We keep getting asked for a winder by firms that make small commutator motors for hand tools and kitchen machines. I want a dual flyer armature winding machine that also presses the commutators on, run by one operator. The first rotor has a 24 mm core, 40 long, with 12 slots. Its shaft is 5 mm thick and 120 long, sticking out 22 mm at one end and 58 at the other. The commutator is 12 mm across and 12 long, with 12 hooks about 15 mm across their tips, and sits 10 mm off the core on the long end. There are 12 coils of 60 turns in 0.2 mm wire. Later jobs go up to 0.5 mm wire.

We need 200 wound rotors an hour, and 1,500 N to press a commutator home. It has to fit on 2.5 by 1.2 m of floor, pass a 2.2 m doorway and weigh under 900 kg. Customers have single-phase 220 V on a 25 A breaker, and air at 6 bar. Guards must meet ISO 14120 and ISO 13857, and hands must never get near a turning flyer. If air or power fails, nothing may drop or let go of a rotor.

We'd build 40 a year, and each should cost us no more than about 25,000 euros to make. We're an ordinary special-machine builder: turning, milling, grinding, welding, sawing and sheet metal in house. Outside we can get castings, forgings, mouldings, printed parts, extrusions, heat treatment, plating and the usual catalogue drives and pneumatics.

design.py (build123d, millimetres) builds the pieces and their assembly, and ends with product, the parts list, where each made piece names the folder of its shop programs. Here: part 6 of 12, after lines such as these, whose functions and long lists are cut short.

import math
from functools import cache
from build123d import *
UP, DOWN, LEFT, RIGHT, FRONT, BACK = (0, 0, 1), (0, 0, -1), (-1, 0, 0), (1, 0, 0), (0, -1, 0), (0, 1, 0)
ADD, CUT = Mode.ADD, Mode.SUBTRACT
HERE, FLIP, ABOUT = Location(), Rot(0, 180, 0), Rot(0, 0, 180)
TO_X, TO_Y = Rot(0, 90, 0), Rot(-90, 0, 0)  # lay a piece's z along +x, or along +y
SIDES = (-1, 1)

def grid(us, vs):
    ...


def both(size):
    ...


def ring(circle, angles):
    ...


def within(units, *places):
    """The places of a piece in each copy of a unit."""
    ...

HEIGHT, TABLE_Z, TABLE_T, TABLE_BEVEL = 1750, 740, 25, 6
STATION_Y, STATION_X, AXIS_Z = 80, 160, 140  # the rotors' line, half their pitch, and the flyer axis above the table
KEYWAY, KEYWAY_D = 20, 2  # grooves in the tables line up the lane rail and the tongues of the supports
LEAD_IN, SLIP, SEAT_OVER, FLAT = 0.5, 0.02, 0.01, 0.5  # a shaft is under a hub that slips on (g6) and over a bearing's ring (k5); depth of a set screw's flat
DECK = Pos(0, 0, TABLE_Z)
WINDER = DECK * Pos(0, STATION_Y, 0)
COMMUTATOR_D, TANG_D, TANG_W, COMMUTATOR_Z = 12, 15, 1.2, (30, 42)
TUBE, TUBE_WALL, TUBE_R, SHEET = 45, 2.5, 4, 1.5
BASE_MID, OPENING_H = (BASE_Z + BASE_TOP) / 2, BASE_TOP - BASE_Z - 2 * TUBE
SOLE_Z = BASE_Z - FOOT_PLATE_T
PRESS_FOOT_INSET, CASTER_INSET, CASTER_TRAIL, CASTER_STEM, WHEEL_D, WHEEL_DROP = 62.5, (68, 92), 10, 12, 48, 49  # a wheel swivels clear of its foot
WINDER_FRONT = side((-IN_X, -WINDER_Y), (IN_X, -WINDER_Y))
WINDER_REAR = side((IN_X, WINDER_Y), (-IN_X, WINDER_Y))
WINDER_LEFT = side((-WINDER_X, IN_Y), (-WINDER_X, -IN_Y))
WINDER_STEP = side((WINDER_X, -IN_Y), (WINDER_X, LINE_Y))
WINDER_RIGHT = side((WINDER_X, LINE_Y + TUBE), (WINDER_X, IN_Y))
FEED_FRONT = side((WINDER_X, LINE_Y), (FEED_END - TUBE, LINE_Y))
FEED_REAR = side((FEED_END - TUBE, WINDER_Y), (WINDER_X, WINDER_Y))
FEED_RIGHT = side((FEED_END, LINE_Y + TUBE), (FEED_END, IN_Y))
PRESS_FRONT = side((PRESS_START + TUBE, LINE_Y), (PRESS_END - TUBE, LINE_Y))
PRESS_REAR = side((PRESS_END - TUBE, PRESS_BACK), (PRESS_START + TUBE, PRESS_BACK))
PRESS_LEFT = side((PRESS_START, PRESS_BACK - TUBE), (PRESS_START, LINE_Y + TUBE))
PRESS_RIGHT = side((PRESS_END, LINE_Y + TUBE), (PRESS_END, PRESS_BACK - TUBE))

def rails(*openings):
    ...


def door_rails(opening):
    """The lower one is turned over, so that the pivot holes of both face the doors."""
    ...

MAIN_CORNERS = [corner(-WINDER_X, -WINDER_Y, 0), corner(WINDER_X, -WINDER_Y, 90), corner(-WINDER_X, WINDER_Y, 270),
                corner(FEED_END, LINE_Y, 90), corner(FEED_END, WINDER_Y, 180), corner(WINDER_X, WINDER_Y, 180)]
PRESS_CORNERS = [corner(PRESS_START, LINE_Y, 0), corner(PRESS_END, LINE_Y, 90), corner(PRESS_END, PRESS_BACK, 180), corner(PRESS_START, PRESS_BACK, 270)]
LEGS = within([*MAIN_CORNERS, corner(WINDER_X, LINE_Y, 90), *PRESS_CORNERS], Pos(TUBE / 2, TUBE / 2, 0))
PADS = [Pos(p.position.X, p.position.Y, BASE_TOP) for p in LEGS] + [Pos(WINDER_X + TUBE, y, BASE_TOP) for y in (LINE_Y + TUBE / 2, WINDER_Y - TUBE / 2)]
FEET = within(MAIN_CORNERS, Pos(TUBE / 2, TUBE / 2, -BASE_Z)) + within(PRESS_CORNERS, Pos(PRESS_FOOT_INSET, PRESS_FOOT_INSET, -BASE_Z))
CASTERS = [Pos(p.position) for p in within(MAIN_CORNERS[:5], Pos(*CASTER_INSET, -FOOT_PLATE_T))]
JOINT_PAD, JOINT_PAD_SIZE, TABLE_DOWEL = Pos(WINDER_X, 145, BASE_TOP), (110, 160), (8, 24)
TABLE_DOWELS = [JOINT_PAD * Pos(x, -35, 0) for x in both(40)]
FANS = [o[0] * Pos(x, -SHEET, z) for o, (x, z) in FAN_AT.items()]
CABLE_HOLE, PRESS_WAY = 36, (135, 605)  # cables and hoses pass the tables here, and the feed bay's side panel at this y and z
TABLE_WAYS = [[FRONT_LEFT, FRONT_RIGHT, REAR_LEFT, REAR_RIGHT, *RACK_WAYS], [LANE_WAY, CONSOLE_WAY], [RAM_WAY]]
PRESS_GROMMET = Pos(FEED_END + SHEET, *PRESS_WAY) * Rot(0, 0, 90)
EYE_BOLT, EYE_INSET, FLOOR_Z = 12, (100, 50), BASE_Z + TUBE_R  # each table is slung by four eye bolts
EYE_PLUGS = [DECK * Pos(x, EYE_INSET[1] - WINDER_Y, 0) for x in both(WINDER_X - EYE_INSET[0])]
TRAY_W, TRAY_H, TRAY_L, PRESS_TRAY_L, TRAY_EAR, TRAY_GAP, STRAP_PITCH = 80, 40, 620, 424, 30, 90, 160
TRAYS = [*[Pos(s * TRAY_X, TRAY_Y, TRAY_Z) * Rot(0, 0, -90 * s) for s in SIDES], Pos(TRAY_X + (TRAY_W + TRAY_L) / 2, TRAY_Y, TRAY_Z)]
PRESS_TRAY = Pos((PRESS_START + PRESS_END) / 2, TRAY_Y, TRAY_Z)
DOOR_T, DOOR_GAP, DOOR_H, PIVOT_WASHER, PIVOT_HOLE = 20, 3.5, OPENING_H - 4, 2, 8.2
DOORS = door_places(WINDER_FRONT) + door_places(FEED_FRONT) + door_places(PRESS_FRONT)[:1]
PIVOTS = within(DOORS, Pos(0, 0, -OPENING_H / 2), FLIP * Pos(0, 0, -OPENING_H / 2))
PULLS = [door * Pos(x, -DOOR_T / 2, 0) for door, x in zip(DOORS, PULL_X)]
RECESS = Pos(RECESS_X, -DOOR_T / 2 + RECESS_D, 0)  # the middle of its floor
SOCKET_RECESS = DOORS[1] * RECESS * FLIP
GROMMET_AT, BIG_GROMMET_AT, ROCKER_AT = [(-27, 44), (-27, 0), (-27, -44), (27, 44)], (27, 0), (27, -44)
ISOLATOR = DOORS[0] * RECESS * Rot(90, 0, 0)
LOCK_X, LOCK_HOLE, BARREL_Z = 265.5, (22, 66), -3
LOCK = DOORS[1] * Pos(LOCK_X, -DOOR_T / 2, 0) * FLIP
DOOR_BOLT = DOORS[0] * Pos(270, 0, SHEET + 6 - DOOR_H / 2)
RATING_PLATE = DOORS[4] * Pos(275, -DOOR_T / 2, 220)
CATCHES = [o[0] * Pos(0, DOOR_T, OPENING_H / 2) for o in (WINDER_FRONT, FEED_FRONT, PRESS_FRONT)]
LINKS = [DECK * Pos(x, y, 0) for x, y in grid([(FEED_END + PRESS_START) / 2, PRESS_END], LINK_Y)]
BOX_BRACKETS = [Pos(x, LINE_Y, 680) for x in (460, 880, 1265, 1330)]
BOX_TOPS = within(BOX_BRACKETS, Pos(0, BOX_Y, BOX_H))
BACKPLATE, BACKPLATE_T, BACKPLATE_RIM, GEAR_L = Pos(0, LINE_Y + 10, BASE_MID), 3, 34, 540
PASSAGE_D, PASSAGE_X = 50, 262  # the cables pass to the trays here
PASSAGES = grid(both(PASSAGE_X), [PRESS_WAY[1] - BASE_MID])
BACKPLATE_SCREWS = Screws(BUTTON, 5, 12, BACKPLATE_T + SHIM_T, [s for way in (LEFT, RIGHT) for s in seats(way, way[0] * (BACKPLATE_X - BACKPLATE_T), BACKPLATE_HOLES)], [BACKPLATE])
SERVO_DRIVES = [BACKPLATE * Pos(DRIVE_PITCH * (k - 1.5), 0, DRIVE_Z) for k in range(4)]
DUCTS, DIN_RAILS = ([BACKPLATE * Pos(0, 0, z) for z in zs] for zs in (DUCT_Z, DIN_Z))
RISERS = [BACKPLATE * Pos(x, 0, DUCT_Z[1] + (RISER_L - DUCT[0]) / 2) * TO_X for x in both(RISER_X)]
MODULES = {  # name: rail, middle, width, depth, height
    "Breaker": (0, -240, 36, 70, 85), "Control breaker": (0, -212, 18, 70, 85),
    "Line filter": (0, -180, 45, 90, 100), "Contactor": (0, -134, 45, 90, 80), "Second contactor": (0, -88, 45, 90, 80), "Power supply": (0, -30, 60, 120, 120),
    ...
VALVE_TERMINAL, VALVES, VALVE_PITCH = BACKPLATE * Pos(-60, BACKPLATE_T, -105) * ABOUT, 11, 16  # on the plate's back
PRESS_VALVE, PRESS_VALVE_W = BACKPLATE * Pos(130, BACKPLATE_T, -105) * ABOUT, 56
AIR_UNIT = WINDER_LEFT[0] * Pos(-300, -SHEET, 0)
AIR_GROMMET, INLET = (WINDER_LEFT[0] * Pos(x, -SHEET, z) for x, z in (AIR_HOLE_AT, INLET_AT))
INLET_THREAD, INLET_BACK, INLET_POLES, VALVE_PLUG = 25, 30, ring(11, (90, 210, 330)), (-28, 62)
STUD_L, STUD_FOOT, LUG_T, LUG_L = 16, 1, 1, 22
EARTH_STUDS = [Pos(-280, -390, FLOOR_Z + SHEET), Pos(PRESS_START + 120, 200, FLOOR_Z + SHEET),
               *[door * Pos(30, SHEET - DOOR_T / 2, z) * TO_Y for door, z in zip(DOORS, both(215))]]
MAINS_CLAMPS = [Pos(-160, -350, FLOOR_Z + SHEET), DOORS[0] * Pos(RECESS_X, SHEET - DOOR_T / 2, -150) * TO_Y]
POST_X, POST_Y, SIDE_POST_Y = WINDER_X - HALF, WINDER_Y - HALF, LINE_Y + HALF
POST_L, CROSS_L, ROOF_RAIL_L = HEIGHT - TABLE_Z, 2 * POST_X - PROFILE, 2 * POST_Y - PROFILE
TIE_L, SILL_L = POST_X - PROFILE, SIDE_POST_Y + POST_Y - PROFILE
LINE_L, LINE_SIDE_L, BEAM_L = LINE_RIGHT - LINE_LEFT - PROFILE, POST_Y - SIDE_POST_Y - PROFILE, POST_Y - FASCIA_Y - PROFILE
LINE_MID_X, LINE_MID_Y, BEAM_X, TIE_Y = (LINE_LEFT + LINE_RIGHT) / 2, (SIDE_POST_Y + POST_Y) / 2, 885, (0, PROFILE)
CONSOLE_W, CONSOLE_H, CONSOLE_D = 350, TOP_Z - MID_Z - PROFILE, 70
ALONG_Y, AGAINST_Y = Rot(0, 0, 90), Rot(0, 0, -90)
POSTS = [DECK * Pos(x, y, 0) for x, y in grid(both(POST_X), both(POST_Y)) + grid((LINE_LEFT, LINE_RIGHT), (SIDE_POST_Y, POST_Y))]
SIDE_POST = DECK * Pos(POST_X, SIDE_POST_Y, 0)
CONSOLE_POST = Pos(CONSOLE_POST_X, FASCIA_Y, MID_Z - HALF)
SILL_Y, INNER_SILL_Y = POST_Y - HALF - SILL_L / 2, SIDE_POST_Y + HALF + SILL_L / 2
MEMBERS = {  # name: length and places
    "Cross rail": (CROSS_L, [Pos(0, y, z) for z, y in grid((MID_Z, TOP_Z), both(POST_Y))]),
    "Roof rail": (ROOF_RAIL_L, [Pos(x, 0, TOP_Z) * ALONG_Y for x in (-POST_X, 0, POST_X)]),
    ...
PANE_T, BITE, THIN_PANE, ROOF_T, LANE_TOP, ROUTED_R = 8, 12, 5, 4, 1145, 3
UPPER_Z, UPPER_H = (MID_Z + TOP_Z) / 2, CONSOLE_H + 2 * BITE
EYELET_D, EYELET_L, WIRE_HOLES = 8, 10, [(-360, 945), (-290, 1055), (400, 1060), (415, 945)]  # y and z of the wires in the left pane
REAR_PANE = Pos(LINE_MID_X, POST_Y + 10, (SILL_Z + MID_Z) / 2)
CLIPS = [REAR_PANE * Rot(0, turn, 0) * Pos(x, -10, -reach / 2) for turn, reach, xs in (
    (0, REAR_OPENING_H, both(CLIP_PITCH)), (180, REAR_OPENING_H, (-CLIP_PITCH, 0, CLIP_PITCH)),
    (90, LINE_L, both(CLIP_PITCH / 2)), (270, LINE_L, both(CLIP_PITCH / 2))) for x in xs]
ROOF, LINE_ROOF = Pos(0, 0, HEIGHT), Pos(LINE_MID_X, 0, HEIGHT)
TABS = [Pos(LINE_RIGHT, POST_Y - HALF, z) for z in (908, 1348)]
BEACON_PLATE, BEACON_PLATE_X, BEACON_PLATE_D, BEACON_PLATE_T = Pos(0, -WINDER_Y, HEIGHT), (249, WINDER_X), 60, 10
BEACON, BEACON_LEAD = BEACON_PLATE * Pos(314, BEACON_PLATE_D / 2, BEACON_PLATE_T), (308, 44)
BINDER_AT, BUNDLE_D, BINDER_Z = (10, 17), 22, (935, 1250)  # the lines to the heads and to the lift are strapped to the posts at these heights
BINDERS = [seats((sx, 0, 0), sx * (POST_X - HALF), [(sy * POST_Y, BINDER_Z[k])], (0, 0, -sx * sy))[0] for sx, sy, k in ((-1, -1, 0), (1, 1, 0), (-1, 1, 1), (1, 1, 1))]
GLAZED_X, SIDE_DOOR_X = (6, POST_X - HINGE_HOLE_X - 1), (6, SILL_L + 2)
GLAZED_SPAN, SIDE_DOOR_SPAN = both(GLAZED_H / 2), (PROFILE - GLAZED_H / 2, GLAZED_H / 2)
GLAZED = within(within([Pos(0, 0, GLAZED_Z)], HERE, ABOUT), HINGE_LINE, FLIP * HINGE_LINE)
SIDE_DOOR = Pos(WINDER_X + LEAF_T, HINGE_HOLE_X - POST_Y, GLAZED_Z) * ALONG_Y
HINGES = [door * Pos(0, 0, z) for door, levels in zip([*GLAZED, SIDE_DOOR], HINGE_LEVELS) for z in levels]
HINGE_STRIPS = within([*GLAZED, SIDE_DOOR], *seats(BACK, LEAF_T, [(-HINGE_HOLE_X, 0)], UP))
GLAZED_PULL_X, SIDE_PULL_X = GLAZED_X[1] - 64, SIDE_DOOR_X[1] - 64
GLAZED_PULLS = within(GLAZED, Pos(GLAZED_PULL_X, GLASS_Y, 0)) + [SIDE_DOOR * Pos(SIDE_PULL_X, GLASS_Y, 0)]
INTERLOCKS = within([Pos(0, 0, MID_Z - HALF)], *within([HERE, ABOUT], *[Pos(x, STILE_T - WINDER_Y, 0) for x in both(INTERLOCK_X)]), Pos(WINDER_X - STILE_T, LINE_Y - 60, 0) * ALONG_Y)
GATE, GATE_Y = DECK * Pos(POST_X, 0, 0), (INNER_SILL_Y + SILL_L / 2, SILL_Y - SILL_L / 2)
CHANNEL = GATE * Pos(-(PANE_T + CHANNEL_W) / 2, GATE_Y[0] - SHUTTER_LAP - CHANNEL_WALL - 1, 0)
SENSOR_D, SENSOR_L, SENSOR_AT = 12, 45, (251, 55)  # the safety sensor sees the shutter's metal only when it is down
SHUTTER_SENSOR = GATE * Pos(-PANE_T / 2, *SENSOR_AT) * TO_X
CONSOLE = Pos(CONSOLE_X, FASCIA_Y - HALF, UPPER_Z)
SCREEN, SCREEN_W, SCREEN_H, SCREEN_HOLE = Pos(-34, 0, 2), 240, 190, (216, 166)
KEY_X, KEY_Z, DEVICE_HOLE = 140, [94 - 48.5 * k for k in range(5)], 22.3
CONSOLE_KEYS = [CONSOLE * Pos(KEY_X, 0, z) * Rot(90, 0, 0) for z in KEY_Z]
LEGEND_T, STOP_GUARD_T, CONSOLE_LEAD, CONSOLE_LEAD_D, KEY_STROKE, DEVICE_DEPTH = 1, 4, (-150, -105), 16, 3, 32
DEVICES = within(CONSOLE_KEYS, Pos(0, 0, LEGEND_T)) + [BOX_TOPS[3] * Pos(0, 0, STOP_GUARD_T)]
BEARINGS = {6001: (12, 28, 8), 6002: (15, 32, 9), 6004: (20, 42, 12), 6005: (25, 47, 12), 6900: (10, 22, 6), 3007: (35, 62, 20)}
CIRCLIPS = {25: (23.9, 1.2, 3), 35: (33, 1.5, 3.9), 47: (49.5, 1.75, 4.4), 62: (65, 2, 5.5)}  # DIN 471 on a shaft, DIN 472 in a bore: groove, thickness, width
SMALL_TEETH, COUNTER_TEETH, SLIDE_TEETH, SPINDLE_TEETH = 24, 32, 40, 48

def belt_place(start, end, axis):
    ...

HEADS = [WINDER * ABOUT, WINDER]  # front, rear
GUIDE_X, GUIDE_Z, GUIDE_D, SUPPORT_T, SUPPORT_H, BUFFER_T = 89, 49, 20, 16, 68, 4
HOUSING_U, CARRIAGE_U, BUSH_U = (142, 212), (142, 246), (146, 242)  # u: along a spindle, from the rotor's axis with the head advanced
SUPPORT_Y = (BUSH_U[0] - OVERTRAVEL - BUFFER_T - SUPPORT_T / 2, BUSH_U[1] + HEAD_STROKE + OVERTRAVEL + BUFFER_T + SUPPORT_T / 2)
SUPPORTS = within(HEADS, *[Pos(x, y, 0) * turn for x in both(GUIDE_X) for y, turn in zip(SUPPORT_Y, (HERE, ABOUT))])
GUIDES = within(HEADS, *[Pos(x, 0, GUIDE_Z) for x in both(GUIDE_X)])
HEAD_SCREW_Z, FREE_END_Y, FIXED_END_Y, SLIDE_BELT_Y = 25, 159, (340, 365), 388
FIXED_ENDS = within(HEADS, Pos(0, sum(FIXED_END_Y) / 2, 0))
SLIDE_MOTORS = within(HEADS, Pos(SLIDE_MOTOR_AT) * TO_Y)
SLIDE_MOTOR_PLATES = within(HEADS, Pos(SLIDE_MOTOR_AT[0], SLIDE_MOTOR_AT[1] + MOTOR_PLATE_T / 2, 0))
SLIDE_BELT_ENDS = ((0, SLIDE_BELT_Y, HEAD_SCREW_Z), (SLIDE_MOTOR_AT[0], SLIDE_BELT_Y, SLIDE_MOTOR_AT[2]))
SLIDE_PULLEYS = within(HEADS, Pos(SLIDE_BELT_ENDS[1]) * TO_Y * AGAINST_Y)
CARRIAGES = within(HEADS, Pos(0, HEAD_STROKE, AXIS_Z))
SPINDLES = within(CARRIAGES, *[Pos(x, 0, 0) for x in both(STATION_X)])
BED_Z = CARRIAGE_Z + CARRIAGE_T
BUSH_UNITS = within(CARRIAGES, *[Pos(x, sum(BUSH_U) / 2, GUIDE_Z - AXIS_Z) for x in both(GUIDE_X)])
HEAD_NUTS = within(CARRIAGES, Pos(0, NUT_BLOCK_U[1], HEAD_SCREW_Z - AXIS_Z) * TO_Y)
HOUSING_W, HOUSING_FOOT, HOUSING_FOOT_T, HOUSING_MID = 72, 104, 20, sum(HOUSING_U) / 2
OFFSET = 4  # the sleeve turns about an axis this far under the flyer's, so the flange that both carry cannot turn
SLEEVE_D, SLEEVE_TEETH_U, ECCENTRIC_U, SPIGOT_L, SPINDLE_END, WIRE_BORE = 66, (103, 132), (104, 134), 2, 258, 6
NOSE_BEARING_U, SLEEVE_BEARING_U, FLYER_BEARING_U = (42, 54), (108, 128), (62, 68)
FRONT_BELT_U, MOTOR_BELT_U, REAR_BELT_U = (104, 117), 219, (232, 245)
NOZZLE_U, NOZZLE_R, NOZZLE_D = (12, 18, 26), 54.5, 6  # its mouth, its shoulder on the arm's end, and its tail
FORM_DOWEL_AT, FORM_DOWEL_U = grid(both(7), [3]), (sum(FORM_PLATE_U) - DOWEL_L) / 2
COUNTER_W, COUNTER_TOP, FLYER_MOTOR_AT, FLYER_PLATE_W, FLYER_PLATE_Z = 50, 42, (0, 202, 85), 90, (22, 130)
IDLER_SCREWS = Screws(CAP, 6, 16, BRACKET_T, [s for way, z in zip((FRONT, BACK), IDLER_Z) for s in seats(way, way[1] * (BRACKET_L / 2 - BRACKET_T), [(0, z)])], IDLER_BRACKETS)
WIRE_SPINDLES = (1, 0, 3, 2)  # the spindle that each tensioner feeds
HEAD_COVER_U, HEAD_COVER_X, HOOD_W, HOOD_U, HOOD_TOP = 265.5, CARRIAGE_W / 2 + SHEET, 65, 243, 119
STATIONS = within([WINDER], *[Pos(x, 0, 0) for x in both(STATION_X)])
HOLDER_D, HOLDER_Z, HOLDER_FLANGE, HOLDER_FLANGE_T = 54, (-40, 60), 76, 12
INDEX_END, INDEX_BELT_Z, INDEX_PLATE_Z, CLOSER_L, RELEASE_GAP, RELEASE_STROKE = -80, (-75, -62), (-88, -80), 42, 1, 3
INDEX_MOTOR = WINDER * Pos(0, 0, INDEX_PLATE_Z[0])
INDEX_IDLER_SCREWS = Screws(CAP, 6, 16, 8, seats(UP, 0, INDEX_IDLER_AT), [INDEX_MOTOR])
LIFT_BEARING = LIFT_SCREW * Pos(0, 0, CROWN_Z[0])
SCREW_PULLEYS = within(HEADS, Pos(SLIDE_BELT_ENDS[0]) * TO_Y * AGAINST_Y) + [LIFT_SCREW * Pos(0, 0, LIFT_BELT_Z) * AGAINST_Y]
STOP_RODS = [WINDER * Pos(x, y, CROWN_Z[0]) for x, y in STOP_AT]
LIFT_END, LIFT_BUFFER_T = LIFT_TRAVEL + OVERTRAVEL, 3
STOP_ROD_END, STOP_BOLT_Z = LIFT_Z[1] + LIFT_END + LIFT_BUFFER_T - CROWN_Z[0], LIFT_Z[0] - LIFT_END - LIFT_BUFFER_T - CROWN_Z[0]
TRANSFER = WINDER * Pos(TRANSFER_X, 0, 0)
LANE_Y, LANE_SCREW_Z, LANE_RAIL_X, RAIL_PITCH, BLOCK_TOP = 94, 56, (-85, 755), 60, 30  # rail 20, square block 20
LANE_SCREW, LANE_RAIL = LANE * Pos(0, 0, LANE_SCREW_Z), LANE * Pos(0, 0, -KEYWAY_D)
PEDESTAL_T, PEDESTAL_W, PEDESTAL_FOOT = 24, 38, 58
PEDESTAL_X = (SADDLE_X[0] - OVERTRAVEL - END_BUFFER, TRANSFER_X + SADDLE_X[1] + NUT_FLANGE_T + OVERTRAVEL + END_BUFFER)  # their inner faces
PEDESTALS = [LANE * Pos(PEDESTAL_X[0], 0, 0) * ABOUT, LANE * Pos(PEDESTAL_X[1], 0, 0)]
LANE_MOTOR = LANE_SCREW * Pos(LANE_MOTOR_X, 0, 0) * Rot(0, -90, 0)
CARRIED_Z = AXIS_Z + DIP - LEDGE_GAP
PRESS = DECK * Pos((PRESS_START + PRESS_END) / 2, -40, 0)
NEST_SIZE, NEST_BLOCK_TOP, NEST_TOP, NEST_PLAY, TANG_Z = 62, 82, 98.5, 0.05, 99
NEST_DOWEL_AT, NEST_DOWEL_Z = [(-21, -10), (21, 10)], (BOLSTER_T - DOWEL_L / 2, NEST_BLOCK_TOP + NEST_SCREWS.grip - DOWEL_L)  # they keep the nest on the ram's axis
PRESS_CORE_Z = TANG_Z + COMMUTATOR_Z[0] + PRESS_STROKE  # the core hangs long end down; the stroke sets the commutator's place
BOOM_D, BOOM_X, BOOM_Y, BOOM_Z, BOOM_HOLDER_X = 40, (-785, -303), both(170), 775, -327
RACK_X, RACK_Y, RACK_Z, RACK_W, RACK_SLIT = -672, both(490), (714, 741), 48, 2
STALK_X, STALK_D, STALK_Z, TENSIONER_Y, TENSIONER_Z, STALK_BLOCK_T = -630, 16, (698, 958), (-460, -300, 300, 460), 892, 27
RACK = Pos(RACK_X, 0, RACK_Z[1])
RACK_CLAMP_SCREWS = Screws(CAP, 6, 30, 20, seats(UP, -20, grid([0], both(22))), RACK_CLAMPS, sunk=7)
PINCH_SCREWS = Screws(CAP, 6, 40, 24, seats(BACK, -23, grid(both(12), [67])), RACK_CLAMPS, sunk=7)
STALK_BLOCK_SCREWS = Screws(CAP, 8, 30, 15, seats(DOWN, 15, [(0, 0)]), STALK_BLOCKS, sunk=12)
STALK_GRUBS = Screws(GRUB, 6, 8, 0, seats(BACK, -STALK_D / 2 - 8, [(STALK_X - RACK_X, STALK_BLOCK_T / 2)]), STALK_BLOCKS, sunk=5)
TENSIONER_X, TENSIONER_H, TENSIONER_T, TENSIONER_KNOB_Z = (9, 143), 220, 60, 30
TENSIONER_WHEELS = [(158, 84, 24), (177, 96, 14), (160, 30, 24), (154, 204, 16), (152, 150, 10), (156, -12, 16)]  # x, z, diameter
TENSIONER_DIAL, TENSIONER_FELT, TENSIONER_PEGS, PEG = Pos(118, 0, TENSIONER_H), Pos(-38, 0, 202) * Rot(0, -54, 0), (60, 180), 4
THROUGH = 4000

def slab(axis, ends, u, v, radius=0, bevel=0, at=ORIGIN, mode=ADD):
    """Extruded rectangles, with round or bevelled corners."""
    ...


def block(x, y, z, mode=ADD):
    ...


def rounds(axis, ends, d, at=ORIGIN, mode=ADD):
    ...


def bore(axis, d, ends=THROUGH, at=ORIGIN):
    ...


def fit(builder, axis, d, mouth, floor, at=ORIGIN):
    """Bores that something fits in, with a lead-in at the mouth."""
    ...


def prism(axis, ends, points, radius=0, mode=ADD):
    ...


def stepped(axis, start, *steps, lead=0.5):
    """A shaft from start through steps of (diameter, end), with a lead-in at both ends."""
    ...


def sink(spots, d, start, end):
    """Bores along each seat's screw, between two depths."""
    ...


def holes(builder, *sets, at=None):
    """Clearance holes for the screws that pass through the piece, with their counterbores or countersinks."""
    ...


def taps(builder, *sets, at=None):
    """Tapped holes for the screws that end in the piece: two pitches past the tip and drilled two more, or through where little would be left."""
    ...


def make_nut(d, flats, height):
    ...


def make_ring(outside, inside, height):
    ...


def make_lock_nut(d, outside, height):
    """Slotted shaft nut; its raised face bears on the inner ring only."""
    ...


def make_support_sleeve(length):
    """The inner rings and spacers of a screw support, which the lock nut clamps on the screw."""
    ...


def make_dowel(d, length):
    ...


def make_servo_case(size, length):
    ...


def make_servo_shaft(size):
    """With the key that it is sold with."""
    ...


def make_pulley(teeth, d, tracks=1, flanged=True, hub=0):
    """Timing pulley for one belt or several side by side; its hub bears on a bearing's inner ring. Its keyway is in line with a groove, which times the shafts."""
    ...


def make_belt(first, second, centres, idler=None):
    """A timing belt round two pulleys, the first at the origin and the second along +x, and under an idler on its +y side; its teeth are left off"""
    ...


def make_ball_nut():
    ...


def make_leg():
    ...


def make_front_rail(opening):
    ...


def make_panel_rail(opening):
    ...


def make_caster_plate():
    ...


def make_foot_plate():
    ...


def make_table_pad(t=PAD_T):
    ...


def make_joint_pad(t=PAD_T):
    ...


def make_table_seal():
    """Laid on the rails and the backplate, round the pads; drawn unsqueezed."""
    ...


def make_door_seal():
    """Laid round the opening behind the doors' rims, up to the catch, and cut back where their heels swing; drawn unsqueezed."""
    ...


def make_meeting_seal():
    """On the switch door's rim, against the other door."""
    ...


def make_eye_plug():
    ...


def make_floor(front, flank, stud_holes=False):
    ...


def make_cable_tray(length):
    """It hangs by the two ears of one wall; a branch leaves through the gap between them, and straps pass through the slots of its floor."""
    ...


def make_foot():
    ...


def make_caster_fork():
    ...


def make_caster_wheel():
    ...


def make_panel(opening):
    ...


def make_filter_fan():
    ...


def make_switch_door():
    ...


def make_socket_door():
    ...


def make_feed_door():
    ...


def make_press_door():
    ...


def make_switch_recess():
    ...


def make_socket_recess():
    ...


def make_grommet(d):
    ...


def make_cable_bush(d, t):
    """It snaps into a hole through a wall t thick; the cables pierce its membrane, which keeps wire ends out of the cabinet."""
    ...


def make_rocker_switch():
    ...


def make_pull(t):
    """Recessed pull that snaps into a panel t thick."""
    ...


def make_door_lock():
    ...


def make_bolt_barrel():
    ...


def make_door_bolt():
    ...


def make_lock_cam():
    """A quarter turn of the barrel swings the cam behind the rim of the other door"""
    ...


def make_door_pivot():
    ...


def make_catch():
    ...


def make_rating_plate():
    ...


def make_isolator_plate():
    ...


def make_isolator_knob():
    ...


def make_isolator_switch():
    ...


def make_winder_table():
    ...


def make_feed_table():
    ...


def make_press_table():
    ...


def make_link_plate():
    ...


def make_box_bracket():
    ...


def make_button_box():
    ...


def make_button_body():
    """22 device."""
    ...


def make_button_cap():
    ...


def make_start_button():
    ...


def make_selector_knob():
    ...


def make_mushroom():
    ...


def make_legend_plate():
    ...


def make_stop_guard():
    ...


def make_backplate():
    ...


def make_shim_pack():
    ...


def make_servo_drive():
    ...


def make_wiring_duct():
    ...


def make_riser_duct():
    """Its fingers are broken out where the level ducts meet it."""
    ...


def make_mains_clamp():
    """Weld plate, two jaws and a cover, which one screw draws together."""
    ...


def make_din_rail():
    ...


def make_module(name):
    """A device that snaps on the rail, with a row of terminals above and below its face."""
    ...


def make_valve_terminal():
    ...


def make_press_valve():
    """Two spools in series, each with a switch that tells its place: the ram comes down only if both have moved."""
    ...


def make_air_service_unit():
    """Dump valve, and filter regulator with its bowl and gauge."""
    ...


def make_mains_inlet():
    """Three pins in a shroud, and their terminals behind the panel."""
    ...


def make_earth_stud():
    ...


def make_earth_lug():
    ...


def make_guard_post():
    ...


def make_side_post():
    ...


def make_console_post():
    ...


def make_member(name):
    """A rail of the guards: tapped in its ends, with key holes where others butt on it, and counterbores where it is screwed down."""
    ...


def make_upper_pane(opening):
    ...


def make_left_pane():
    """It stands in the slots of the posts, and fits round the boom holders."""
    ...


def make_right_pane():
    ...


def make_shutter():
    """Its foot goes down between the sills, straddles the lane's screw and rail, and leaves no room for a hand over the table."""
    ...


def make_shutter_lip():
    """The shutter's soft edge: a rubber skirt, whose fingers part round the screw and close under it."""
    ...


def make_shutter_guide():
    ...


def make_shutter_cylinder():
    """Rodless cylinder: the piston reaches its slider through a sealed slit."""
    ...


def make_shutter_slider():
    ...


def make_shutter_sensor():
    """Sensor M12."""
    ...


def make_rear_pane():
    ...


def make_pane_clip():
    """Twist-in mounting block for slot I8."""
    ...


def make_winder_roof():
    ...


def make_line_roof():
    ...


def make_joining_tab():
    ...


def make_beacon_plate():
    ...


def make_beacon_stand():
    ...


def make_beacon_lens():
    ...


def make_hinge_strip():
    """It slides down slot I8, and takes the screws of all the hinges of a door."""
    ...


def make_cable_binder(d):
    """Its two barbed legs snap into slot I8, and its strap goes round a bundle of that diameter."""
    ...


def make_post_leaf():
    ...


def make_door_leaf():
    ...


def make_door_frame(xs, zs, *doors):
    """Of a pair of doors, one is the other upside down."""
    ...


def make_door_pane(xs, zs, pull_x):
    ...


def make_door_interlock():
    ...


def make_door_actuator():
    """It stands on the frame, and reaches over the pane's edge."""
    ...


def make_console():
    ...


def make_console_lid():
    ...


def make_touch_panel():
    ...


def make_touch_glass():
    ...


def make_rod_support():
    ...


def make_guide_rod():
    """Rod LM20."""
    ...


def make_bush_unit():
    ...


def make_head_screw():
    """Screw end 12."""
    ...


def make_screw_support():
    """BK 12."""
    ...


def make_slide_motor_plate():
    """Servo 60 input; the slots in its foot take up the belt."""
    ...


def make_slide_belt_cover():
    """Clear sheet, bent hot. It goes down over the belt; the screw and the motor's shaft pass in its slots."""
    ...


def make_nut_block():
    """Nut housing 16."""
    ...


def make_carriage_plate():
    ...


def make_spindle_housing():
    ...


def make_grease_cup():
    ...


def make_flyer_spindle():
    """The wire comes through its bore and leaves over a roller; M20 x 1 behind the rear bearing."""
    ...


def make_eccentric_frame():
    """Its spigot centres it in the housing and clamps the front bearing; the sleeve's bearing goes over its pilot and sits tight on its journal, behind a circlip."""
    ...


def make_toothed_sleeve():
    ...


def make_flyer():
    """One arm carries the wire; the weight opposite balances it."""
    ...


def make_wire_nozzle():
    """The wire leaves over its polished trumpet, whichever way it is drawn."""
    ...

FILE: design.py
def make_rack_beam():
    with BuildPart() as p:
        block(RACK_W, RACK_Y, (RACK_Z[0] - RACK_Z[1], 0))
        holes(p, RACK_CLAMP_SCREWS, at=RACK)
        taps(p, STALK_BLOCK_SCREWS, at=RACK)
    return p.part


@cache
def make_rack_clamp():
    with BuildPart() as p:
        block(45, 60, (0, 78))
        fit(p, "x", BOOM_D + 2 * SLIP, 22.5, -22.5, [(0, BOOM_Z - RACK_Z[1])])
        block(THROUGH, RACK_SLIT, (BOOM_Z - RACK_Z[1], THROUGH), CUT)
        holes(p, PINCH_SCREWS)
        taps(p, PINCH_SCREWS, RACK_CLAMP_SCREWS)
    return p.part


@cache
def make_stalk_block():
    """The step under it lies against the beam's edge, and keeps it square."""
    reach = STALK_X - RACK_X
    with BuildPart() as p:
        slab("z", (-KEYWAY_D, STALK_BLOCK_T), (-22, reach + 14), 32, bevel=2)
        block(RACK_W, THROUGH, (-KEYWAY_D, 0), CUT)
        fit(p, "z", STALK_D + 2 * SLIP, STALK_BLOCK_T, -KEYWAY_D, [(reach, 0)])
        holes(p, STALK_BLOCK_SCREWS)
        taps(p, STALK_GRUBS)
    return p.part


@cache
def make_stalk():
    with BuildPart() as p:
        stepped("z", 0, (STALK_D, STALK_Z[1] - STALK_Z[0]))
    return p.part


@cache
def make_tensioner_case():
    (x0, x1), top = TENSIONER_X, TENSIONER_H
    outline = [(x0, 0), (x1, 0), (x1, top), (x0 + 27, top), (x0, top - 38)]
    with BuildPart() as p:
        prism("y", TENSIONER_T, outline, 2)
        for inset, mode in ((1.5, CUT), (2.5, ADD)):  # the seam round its cover
            with BuildSketch(Plane.XZ.offset(TENSIONER_T / 2)):
                Polygon(*outline, align=None)
                offset(amount=-inset, kind=Kind.INTERSECTION)
            extrude(amount=-1, mode=mode)
        block((-14, x0), 24, (0, 70))
        with Locations(TENSIONER_FELT):  # the arm where the wire comes in, with its felt brake
            Box(15, 16, 14, align=(Align.CENTER, Align.CENTER, Align.MIN))
            Box(15, 12, 70, align=(Align.CENTER, Align.CENTER, Align.MAX))
            with Locations((-13, 0, -6)):
                Box(12, 8, 7)
            with Locations((0, -6, -30)):  # the slot that the brake is set in
                Box(4, 4, 44, mode=CUT)
        bore("z", STALK_D + 0.04, (0, STALK_Z[1] - TENSIONER_Z))
        bore("x", 6, (-14, 0), [(0, TENSIONER_KNOB_Z)])
        bore("y", 4, (-30, -28), [(19, 5), (132, 5), (138, 91), (130, 215), (47, 215), (14, 163)])
        block((128, 138), 16, (-22, 0))
        rounds("x", (107, 128), 9, [(0, -11)])
        rounds("y", (-36, -30), 12, [(68, 212)])
        sink([TENSIONER_DIAL], PEG, 0, 8)
        bore("x", PEG, (x1 - 8, x1), grid([0], TENSIONER_PEGS))
    return p.part


@cache
def make_tensioner_dial():
    with BuildPart() as p:
        stepped("z", -7, (PEG, 0), (8, 3), (18, 16))
    return p.part


@cache
def make_tensioner_wheels():
    """The brake wheel, the dancer and the guide wheels on their plate."""
    x = TENSIONER_X[1]
    with BuildPart() as p:
        block((x, x + 3), 16, (10, 212))
        rounds("x", (x - 7, x), PEG, grid([0], TENSIONER_PEGS))
        prism("y", (-8, -4), [(x, 212), (x, -20), (x + 20, -20), (x + 20, 76), (x + 38, 92), (x + 34, 102), (x + 14, 96), (x + 14, 212)])
        for at, z, d in TENSIONER_WHEELS:
            for ends, size in (((-10, -8), 0.4 * d), ((-12, -10), d), ((-15, -12), 0.75 * d), ((-17, -15), d), ((-20, -17), 0.3 * d)):
                rounds("y", ends, size, [(at, z)])
    return p.part


@cache
def make_star_knob():
    with BuildPart() as p:
        stepped("x", -31, (30, -20), (12, -16), (6, -STALK_D / 2), lead=1)
        bore("x", 9, at=ring(34, range(0, 360, 60)))
    return p.part


# ================================================================ Places of the pieces that have no screws of their own
def along_u(units, *us, z=0):
    return within(units, *[Pos(0, u, z) * TO_Y for u in us])


def lifted(units, *zs):
    return within(units, *[Pos(0, 0, z) for z in zs])


BEARING_PLACES = {  # a snap ring is at the outer end of its housing
    6001: [pedestal * Pos(x, 0, LANE_SCREW_Z) * TO_X * turn for pedestal, x, turn in ((PEDESTALS[0], PEDESTAL_T, FLIP), (PEDESTALS[1], 0, HERE), (PEDESTALS[1], PEDESTAL_T, FLIP))],
    6002: within(CARRIAGES, Pos(0, HOUSING_U[0], 0) * TO_Y, Pos(0, HOUSING_U[1], 0) * TO_Y * FLIP),
    6004: within(SPINDLES, Pos(0, HOUSING_U[0] + SPIGOT_L, 0) * TO_Y, Pos(0, HOUSING_U[1], 0) * TO_Y * FLIP) + within(STATIONS, Pos(0, 0, HOLDER_Z[1]) * FLIP, Pos(0, 0, HOLDER_Z[0])),
    6005: along_u(SPINDLES, NOSE_BEARING_U[0], z=-OFFSET),
    6900: along_u(SPINDLES, FLYER_BEARING_U[0]),
    3007: along_u(SPINDLES, SLEEVE_BEARING_U[0], z=-OFFSET),
}


def spacer(number, first, last):
    """Its bearing, its length, and its places between each pair of these bearings."""
    pairs, width = BEARING_PLACES[number][first:last + 1], BEARINGS[number][2]
    return number, round((pairs[1].position - pairs[0].position).length) - 2 * width, lifted(pairs[::2], width)


def head_belts(u, drop):
    """One on each side of u, with their +y down, toward the idlers."""
    return within(CARRIAGES, *[belt_place((0, u, 0), (s * STATION_X, u, -drop), (0, s, 0)) for s in SIDES])


def beyond(screws):
    """On the far side of what the screws pass through, facing away from their heads."""
    return [place * Pos(0, 0, -screws.grip) * FLIP for places in screws.places for place in places]


def facing(spindle, eyelet):
    """On the cover behind a spindle, with +x toward the eyelet that its wire comes from."""
    x, _, z = (spindle.inverse() * eyelet).position
    return spindle * Pos(0, HEAD_COVER_U, 0) * Rot(0, -round(math.degrees(math.atan2(z, x))), 0)


SPACERS = {"Flyer spacer": spacer(6004, 0, 7), "Index spacer": spacer(6004, 8, 11), "Counter spacer": spacer(6002, 0, 3), "Lane spacer": spacer(6001, 1, 2)}
CIRCLIP_PLACES = {d: along_u(SPINDLES, u, z=-OFFSET) for d, u in ((25, NOSE_BEARING_U[1]), (35, SLEEVE_BEARING_U[0] - CIRCLIPS[35][1]),
                                                                  (47, NOSE_BEARING_U[0] - CIRCLIPS[47][1]), (62, SLEEVE_BEARING_U[1]))}
SPINDLE_NUTS = along_u(SPINDLES, HOUSING_U[1]) + within(STATIONS, Pos(0, 0, HOLDER_Z[0]) * FLIP)
SCREW_NUTS = along_u(HEADS, FIXED_END_Y[1], z=HEAD_SCREW_Z) + [LIFT_BEARING, LANE_SCREW * Pos(PEDESTAL_X[1] + PEDESTAL_T, 0, 0) * TO_X]
ROD_BUFFERS = along_u(GUIDES, SUPPORT_Y[0] + SUPPORT_T / 2, SUPPORT_Y[1] - SUPPORT_T / 2 - BUFFER_T)
SLIDE_BELTS = within(HEADS, belt_place(*SLIDE_BELT_ENDS, BACK))
MOTOR_BELTS = within(CARRIAGES, belt_place((0, MOTOR_BELT_U, 0), (0, MOTOR_BELT_U, FLYER_MOTOR_AT[2]), BACK))
SLEEVE_BELTS, SPINDLE_BELTS = head_belts(FRONT_BELT_U[1], OFFSET), head_belts(REAR_BELT_U[1], 0)
INDEX_BELTS = within([WINDER], *[belt_place((0, 0, z), (s * STATION_X, 0, z), UP) for s, z in zip(SIDES, INDEX_BELT_Z)])
SLIDE_CENTRES, SLEEVE_CENTRES = math.dist(*SLIDE_BELT_ENDS), math.hypot(STATION_X, OFFSET)
IDLERS, INDEX_IDLERS = beyond(IDLER_SCREWS), beyond(INDEX_IDLER_SCREWS)
SLEEVE_IDLER_AT = tuple((SLEEVE_BELTS[0].inverse() * IDLERS[0]).position)[:2]
LIFT_BUFFERS = lifted(STOP_RODS, STOP_BOLT_Z, STOP_ROD_END - LIFT_BUFFER_T)
FORM_DOWELS = within(SPINDLES, *[Pos(x, FORM_DOWEL_U, z) * TO_Y for x, z in FORM_DOWEL_AT])
NEST_DOWELS = [PRESS * Pos(x, y, z) for z in NEST_DOWEL_Z for x, y in NEST_DOWEL_AT]
ROTORS = [TRANSFER * Pos(x, 0, CARRIED_Z) for x in both(STATION_X)]
PRESS_ROTOR, NESTED = (PRESS * Pos(0, 0, z) * FLIP for z in (PRESS_CORE_Z, TANG_Z + COMMUTATOR_Z[0]))
EYELETS = [Pos(-POST_X - PANE_T / 2, y, z) * ALONG_Y for y, z in WIRE_HOLES]
WIRE_PULLEYS = [facing(spindle, EYELETS[WIRE_SPINDLES.index(k)]) for k, spindle in enumerate(SPINDLES)]
MODULE_PLACES = {name: DIN_RAILS[row] * Pos(x, 0, 0) for name, (row, x, *_) in MODULES.items()}

FLOORS = [Pos(a[0].position.X, b[0].position.Y, FLOOR_Z) for a, b in ((WINDER_FRONT, WINDER_LEFT), (FEED_FRONT, FEED_RIGHT), (PRESS_FRONT, PRESS_RIGHT))]

if __name__ == "__main__":
    assembly = Compound(children=[
        *[p * make_leg() for p in LEGS],  # Leg
        *[p * make_caster_plate() for p in MAIN_CORNERS],  # Caster plate
        *[p * make_foot_plate() for p in PRESS_CORNERS],  # Foot plate
        *[p * make_table_pad() for p in PADS],  # Table pad
        JOINT_PAD * make_joint_pad(),  # Joint pad-1
        *[p * make_dowel(*TABLE_DOWEL) for p in TABLE_DOWELS],  # Table dowel
        HERE * make_table_seal(),  # Table seal-1
        WINDER_FRONT[0] * make_door_seal(),  # Door seal-1
        DOORS[0] * make_meeting_seal(),  # Meeting seal-1
        *[p * make_eye_plug() for p in EYE_PLUGS],  # Eye plug
        *[p * make_front_rail(WINDER_FRONT) for p in door_rails(WINDER_FRONT)],  # Winder front rail
        *[p * make_panel_rail(WINDER_REAR) for p in rails(WINDER_REAR)],  # Winder rear rail
        *[p * make_panel_rail(WINDER_LEFT) for p in rails(WINDER_LEFT)],  # Winder left rail
        *[p * make_panel_rail(WINDER_STEP) for p in rails(WINDER_STEP)],  # Winder short rail
        *[p * make_panel_rail(FEED_RIGHT) for p in rails(WINDER_RIGHT, FEED_RIGHT)],  # Feed side rail
        *[p * make_front_rail(FEED_FRONT) for p in door_rails(FEED_FRONT)],  # Feed front rail
        *[p * make_panel_rail(FEED_REAR) for p in rails(FEED_REAR)],  # Feed rear rail
        *[p * make_front_rail(PRESS_FRONT) for p in door_rails(PRESS_FRONT)],  # Press front rail
        *[p * make_panel_rail(PRESS_REAR) for p in rails(PRESS_REAR)],  # Press rear rail
        *[p * make_panel_rail(PRESS_RIGHT) for p in rails(PRESS_LEFT, PRESS_RIGHT)],  # Press side rail
        FLOORS[0] * make_floor(WINDER_FRONT, WINDER_LEFT),  # Winder floor-1
        FLOORS[1] * make_floor(FEED_FRONT, FEED_RIGHT),  # Feed floor-1
        FLOORS[2] * make_floor(PRESS_FRONT, PRESS_RIGHT, True),  # Press floor-1
        *[p * make_cable_tray(TRAY_L) for p in TRAYS],  # Cable tray
        PRESS_TRAY * make_cable_tray(PRESS_TRAY_L),  # Press cable tray-1
        *[p * make_foot() for p in FEET],  # Levelling foot
        *[p * make_nut(16, 24, 14.8) for p in lifted(FEET, SOLE_Z - 14.8)],  # Nut M16
        *[p * make_caster_fork() for p in CASTERS],  # Caster fork
        *[p * Pos(CASTER_TRAIL, 0, -WHEEL_DROP) * make_caster_wheel() for p in CASTERS],  # Caster wheel
        WINDER_LEFT[0] * make_panel(WINDER_LEFT),  # Winder left panel-1
        WINDER_REAR[0] * make_panel(WINDER_REAR),  # Winder rear panel-1
        WINDER_STEP[0] * make_panel(WINDER_STEP),  # Fan panel-1
        FEED_REAR[0] * make_panel(FEED_REAR),  # Feed rear panel-1
        FEED_RIGHT[0] * make_panel(FEED_RIGHT),  # Feed side panel-1
        PRESS_REAR[0] * make_panel(PRESS_REAR),  # Press rear panel-1
        PRESS_RIGHT[0] * make_panel(PRESS_RIGHT),  # Press side panel-1
        *[p * make_filter_fan() for p in FANS],  # Filter fan
        DOORS[0] * make_switch_door(),  # Switch door-1
        DOORS[1] * make_socket_door(),  # Socket door-1
        *[p * make_feed_door() for p in DOORS[2:4]],  # Feed door
        DOORS[4] * make_press_door(),  # Press door-1
        DOORS[0] * RECESS * make_switch_recess(),  # Switch recess-1
        SOCKET_RECESS * make_socket_recess(),  # Socket recess-1
        *[p * make_grommet(20) for p in (*[SOCKET_RECESS * Pos(x, 0, z) for x, z in GROMMET_AT], AIR_GROMMET)],  # Grommet
        SOCKET_RECESS * Pos(BIG_GROMMET_AT[0], 0, BIG_GROMMET_AT[1]) * make_grommet(25),  # Large grommet-1
        SOCKET_RECESS * Pos(ROCKER_AT[0], 0, ROCKER_AT[1]) * make_rocker_switch(),  # Rocker switch-1
        ISOLATOR * make_isolator_plate(),  # Isolator plate-1
        ISOLATOR * make_isolator_knob(),  # Isolator knob-1
        ISOLATOR * make_isolator_switch(),  # Isolator switch-1
        *[p * make_pull(SHEET) for p in PULLS],  # Cabinet pull
        LOCK * make_door_lock(),  # Door lock-1
        LOCK * Pos(0, 0, BARREL_Z) * make_lock_cam(),  # Lock cam-1
        DOOR_BOLT * make_bolt_barrel(),  # Bolt barrel-1
        DOOR_BOLT * make_door_bolt(),  # Door bolt-1
        RATING_PLATE * make_rating_plate(),  # Rating plate-1
        *[p * make_door_pivot() for p in PIVOTS],  # Door pivot
        *[p * make_ring(16, PIVOT_HOLE, PIVOT_WASHER) for p in PIVOTS if p.position.Z < BASE_MID],  # Pivot washer
        *[p * make_catch() for p in CATCHES],  # Door catch
        DECK * make_winder_table(),  # Winder table-1
        DECK * make_feed_table(),  # Feed table-1
        DECK * make_press_table(),  # Press table-1
        *[DECK * Pos(x, y, 0) * TO_Y * make_cable_bush(CABLE_HOLE, TABLE_T) for ways in TABLE_WAYS for x, y in ways],  # Table bush
        PRESS_GROMMET * make_cable_bush(CABLE_HOLE, SHEET),  # Panel bush-1
        *[p * make_link_plate() for p in LINKS],  # Link plate
        *[p * make_box_bracket() for p in BOX_BRACKETS],  # Box bracket
        *[p * make_button_box() for p in BOX_BRACKETS],  # Button box
        BOX_TOPS[3] * make_stop_guard(),  # Stop guard-1
        *[p * make_button_body() for p in DEVICES],  # Button body
        DEVICES[0] * make_selector_knob(),  # Selector knob-1
        DEVICES[1] * make_button_cap(),  # Green cap-1
        DEVICES[2] * make_button_cap(),  # Red cap-1
        DEVICES[3] * make_button_cap(),  # Yellow cap-1
        *[p * make_start_button() for p in BOX_TOPS[:3]],  # Start button
        *[p * make_mushroom() for p in DEVICES[4:]],  # Stop mushroom
        *[p * make_legend_plate() for p in CONSOLE_KEYS[:4]],  # Legend plate
        CONSOLE_KEYS[4] * make_ring(47, DEVICE_HOLE, LEGEND_T),  # Stop disc-1
        *[p * make_nut(22, 26, 5) for p in lifted(CONSOLE_KEYS, -SHEET - 5)],  # Button nut

        BACKPLATE * make_backplate(),  # Backplate-1
        *[p * make_shim_pack() for p in lifted(BACKPLATE_SCREWS.places[0], -BACKPLATE_SCREWS.grip)],  # Backplate shim
        SERVO_DRIVES[0] * make_servo_drive(),  # Flyer drive-1
        *[p * make_servo_drive() for p in SERVO_DRIVES[1:]],  # Axis drive
        *[p * make_wiring_duct() for p in DUCTS],  # Wiring duct
        *[p * make_riser_duct() for p in RISERS],  # Riser duct
        *[BACKPLATE * Pos(x, 0, z) * make_cable_bush(PASSAGE_D, BACKPLATE_T) for x, z in PASSAGES],  # Backplate bush
        *[p * make_mains_clamp() for p in MAINS_CLAMPS],  # Mains cable clamp
        *[p * make_din_rail() for p in DIN_RAILS],  # DIN rail
        MODULE_PLACES["Breaker"] * make_module("Breaker"),  # Breaker-1
        MODULE_PLACES["Control breaker"] * make_module("Control breaker"),  # Control breaker-1
        MODULE_PLACES["Line filter"] * make_module("Line filter"),  # Line filter-1
        MODULE_PLACES["Contactor"] * make_module("Contactor"),  # Contactor-1
        MODULE_PLACES["Second contactor"] * make_module("Contactor"),  # Contactor-2
        MODULE_PLACES["Power supply"] * make_module("Power supply"),  # Power supply-1
        MODULE_PLACES["Safety relay"] * make_module("Safety relay"),  # Safety relay-1
        MODULE_PLACES["Motion controller"] * make_module("Motion controller"),  # Motion controller-1
        MODULE_PLACES["Earth terminals"] * make_module("Earth terminals"),  # Earth terminals-1
        MODULE_PLACES["Terminal strip"] * make_module("Terminal strip"),  # Terminal strip-1
        MODULE_PLACES["Transfer start relay"] * make_module("Transfer start relay"),  # Start relay-1
        MODULE_PLACES["Press start relay"] * make_module("Transfer start relay"),  # Start relay-2
        MODULE_PLACES["Standstill monitor"] * make_module("Standstill monitor"),  # Standstill monitor-1
        MODULE_PLACES["Stage driver"] * make_module("Stage driver"),  # Stage driver-1
        MODULE_PLACES["Shutter relay"] * make_module("Shutter relay"),  # Shutter relay-1
        VALVE_TERMINAL * make_valve_terminal(),  # Valve terminal-1
        PRESS_VALVE * make_press_valve(),  # Press valve-1
        AIR_UNIT * make_air_service_unit(),  # Air service unit-1
        INLET * Rot(90, 0, 0) * make_mains_inlet(),  # Mains inlet-1
        INLET * Pos(0, SHEET, 0) * TO_Y * make_nut(INLET_THREAD, 32, 6),  # Inlet nut-1
        *[p * make_earth_stud() for p in EARTH_STUDS],  # Earth stud
        *[p * make_earth_lug() for p in lifted(EARTH_STUDS, STUD_FOOT)],  # Earth lug
        *[p * make_nut(6, 10, 5.2) for p in lifted(EARTH_STUDS, STUD_FOOT + LUG_T)],  # Nut M6

        *[p * make_guard_post() for p in POSTS],  # Guard post
        SIDE_POST * make_side_post(),  # Side post-1
        CONSOLE_POST * make_console_post(),  # Console post-1
        *[p * make_member("Cross rail") for p in MEMBERS["Cross rail"][1]],  # Cross rail
        *[p * make_member("Roof rail") for p in MEMBERS["Roof rail"][1]],  # Roof rail
        *[p * make_member("Roof tie") for p in MEMBERS["Roof tie"][1]],  # Roof tie
        *[p * make_member("Door rail") for p in MEMBERS["Door rail"][1]],  # Door rail
        *[p * make_member("Sill") for p in MEMBERS["Sill"][1]],  # Sill
        *[p * make_member("Line rail") for p in MEMBERS["Line rail"][1]],  # Line rail
        *[p * make_member("Line side rail") for p in MEMBERS["Line side rail"][1]],  # Line side rail
        *[p * make_member("Roof beam") for p in MEMBERS["Roof beam"][1]],  # Roof beam
        *[p * make_member("Console rail") for p in MEMBERS["Console rail"][1]],  # Console rail
        *[Pos(0, y, UPPER_Z) * make_upper_pane(CROSS_L) for y in both(POST_Y)],  # Upper pane
        Pos(POST_X, -SILL_Y, UPPER_Z) * ALONG_Y * make_upper_pane(SILL_L),  # Upper side pane-1
        Pos(LINE_MID_X, POST_Y, UPPER_Z) * make_upper_pane(LINE_L),  # Upper line pane-1
        DECK * Pos(-POST_X, 0, 0) * make_left_pane(),  # Left pane-1
        GATE * make_right_pane(),  # Right pane-1
        GATE * make_shutter(),  # Shutter-1
        GATE * make_shutter_lip(),  # Shutter lip-1
        CHANNEL * make_shutter_guide(),  # Shutter guide-1
        GATE * make_shutter_cylinder(),  # Shutter cylinder-1
        GATE * make_shutter_slider(),  # Shutter slider-1
        SHUTTER_SENSOR * make_shutter_sensor(),  # Shutter sensor-1
        SHUTTER_SENSOR * Pos(0, 0, PANE_T) * make_nut(SENSOR_D, 18, 6),  # Sensor nut-1
        REAR_PANE * make_rear_pane(),  # Rear pane-1
        *[p * make_pane_clip() for p in CLIPS],  # Pane clip
        ROOF * make_winder_roof(),  # Winder roof-1
        LINE_ROOF * make_line_roof(),  # Line roof-1
        *[p * make_joining_tab() for p in TABS],  # Joining tab
        BEACON_PLATE * make_beacon_plate(),  # Beacon plate-1
        BEACON * make_beacon_stand(),  # Beacon stand-1
        BEACON * make_beacon_lens(),  # Beacon lens-1
        *[p * make_hinge_strip() for p in HINGE_STRIPS],  # Hinge strip
        BINDERS[0] * make_cable_binder(8),  # Cable binder-1
        *[p * make_cable_binder(BUNDLE_D) for p in BINDERS[1:]],  # Bundle binder
        *[p * make_post_leaf() for p in HINGES],  # Post leaf
        *[p * make_door_leaf() for p in HINGES],  # Door leaf
        *[p * make_door_frame(GLAZED_X, GLAZED_SPAN, *GLAZED[:2]) for p in GLAZED[:2]],  # Door frame
        *[p * make_door_frame(GLAZED_X, GLAZED_SPAN, *GLAZED[2:]) for p in GLAZED[2:]],  # Rear door frame
        *[p * make_door_pane(GLAZED_X, GLAZED_SPAN, GLAZED_PULL_X) for p in GLAZED],  # Door pane
        SIDE_DOOR * make_door_frame(SIDE_DOOR_X, SIDE_DOOR_SPAN, SIDE_DOOR),  # Side door frame-1
        SIDE_DOOR * make_door_pane(SIDE_DOOR_X, SIDE_DOOR_SPAN, SIDE_PULL_X),  # Side door pane-1
        *[p * make_pull(THIN_PANE) for p in GLAZED_PULLS],  # Pane pull
        *[p * make_door_interlock() for p in INTERLOCKS],  # Door interlock
        *[p * make_door_actuator() for p in INTERLOCKS],  # Door actuator
        CONSOLE * make_console(),  # Console-1
        CONSOLE * make_console_lid(),  # Console lid-1
        CONSOLE * Pos(CONSOLE_LEAD[0], CONSOLE_D, CONSOLE_LEAD[1]) * ABOUT * make_cable_bush(CONSOLE_LEAD_D, SHEET),  # Console bush-1
        CONSOLE * SCREEN * make_touch_panel(),  # Touch panel-1
        CONSOLE * SCREEN * make_touch_glass(),  # Touch glass-1

        *[p * make_rod_support() for p in SUPPORTS],  # Rod support
        *[p * make_guide_rod() for p in GUIDES],  # Guide rod
        *[p * make_ring(30, GUIDE_D - 0.5, BUFFER_T) for p in ROD_BUFFERS],  # Rod buffer
        *[p * make_bush_unit() for p in BUSH_UNITS],  # Bush unit
        *[p * make_head_screw() for p in lifted(HEADS, HEAD_SCREW_Z)],  # Head ball screw
        *[p * make_ball_nut() for p in HEAD_NUTS],  # Head ball nut
        *[p * make_screw_support() for p in FIXED_ENDS],  # Fixed screw support
        *[p * make_support_sleeve(FIXED_END_Y[1] - FIXED_END_Y[0]) for p in along_u(HEADS, FIXED_END_Y[0], z=HEAD_SCREW_Z)],  # Fixed support sleeve
        *[p * make_lock_nut(12, 22, 8) for p in SCREW_NUTS],  # Screw lock nut
        *[p * make_slide_motor_plate() for p in SLIDE_MOTOR_PLATES],  # Slide motor plate
        *[p * make_servo_case(60, 110) for p in (*SLIDE_MOTORS, INDEX_MOTOR, LANE_MOTOR)],  # Axis servo
        *[p * make_servo_shaft(60) for p in (*SLIDE_MOTORS, INDEX_MOTOR, LANE_MOTOR * ALONG_Y)],  # Axis servo shaft
        *[p * make_pulley(SLIDE_TEETH, 14) for p in SLIDE_PULLEYS],  # Slide motor pulley
        *[p * make_pulley(SMALL_TEETH, 10) for p in SCREW_PULLEYS],  # Screw pulley
        *[p * make_belt(SMALL_TEETH, SLIDE_TEETH, SLIDE_CENTRES) for p in SLIDE_BELTS],  # Slide belt
        *[p * make_slide_belt_cover() for p in HEADS],  # Slide belt cover
        *[p * make_nut_block() for p in CARRIAGES],  # Nut block
        *[p * make_carriage_plate() for p in CARRIAGES],  # Carriage plate

        *[p * make_spindle_housing() for p in SPINDLES],  # Spindle housing
        *[p * Pos(0, HOUSING_MID, -BED_Z) * make_grease_cup() for p in SPINDLES],  # Grease cup
        *[p * make_flyer_spindle() for p in SPINDLES],  # Flyer spindle
        *[p * make_lock_nut(20, 32, 6) for p in SPINDLE_NUTS],  # Spindle lock nut
        *[p * make_eccentric_frame() for p in SPINDLES],  # Eccentric frame
        *[p * make_toothed_sleeve() for p in SPINDLES],  # Toothed sleeve
        *[p * make_flyer() for p in SPINDLES],  # Flyer
        *[p * Pos(0, 0, NOZZLE_R) * make_wire_nozzle() for p in SPINDLES],  # Wire nozzle
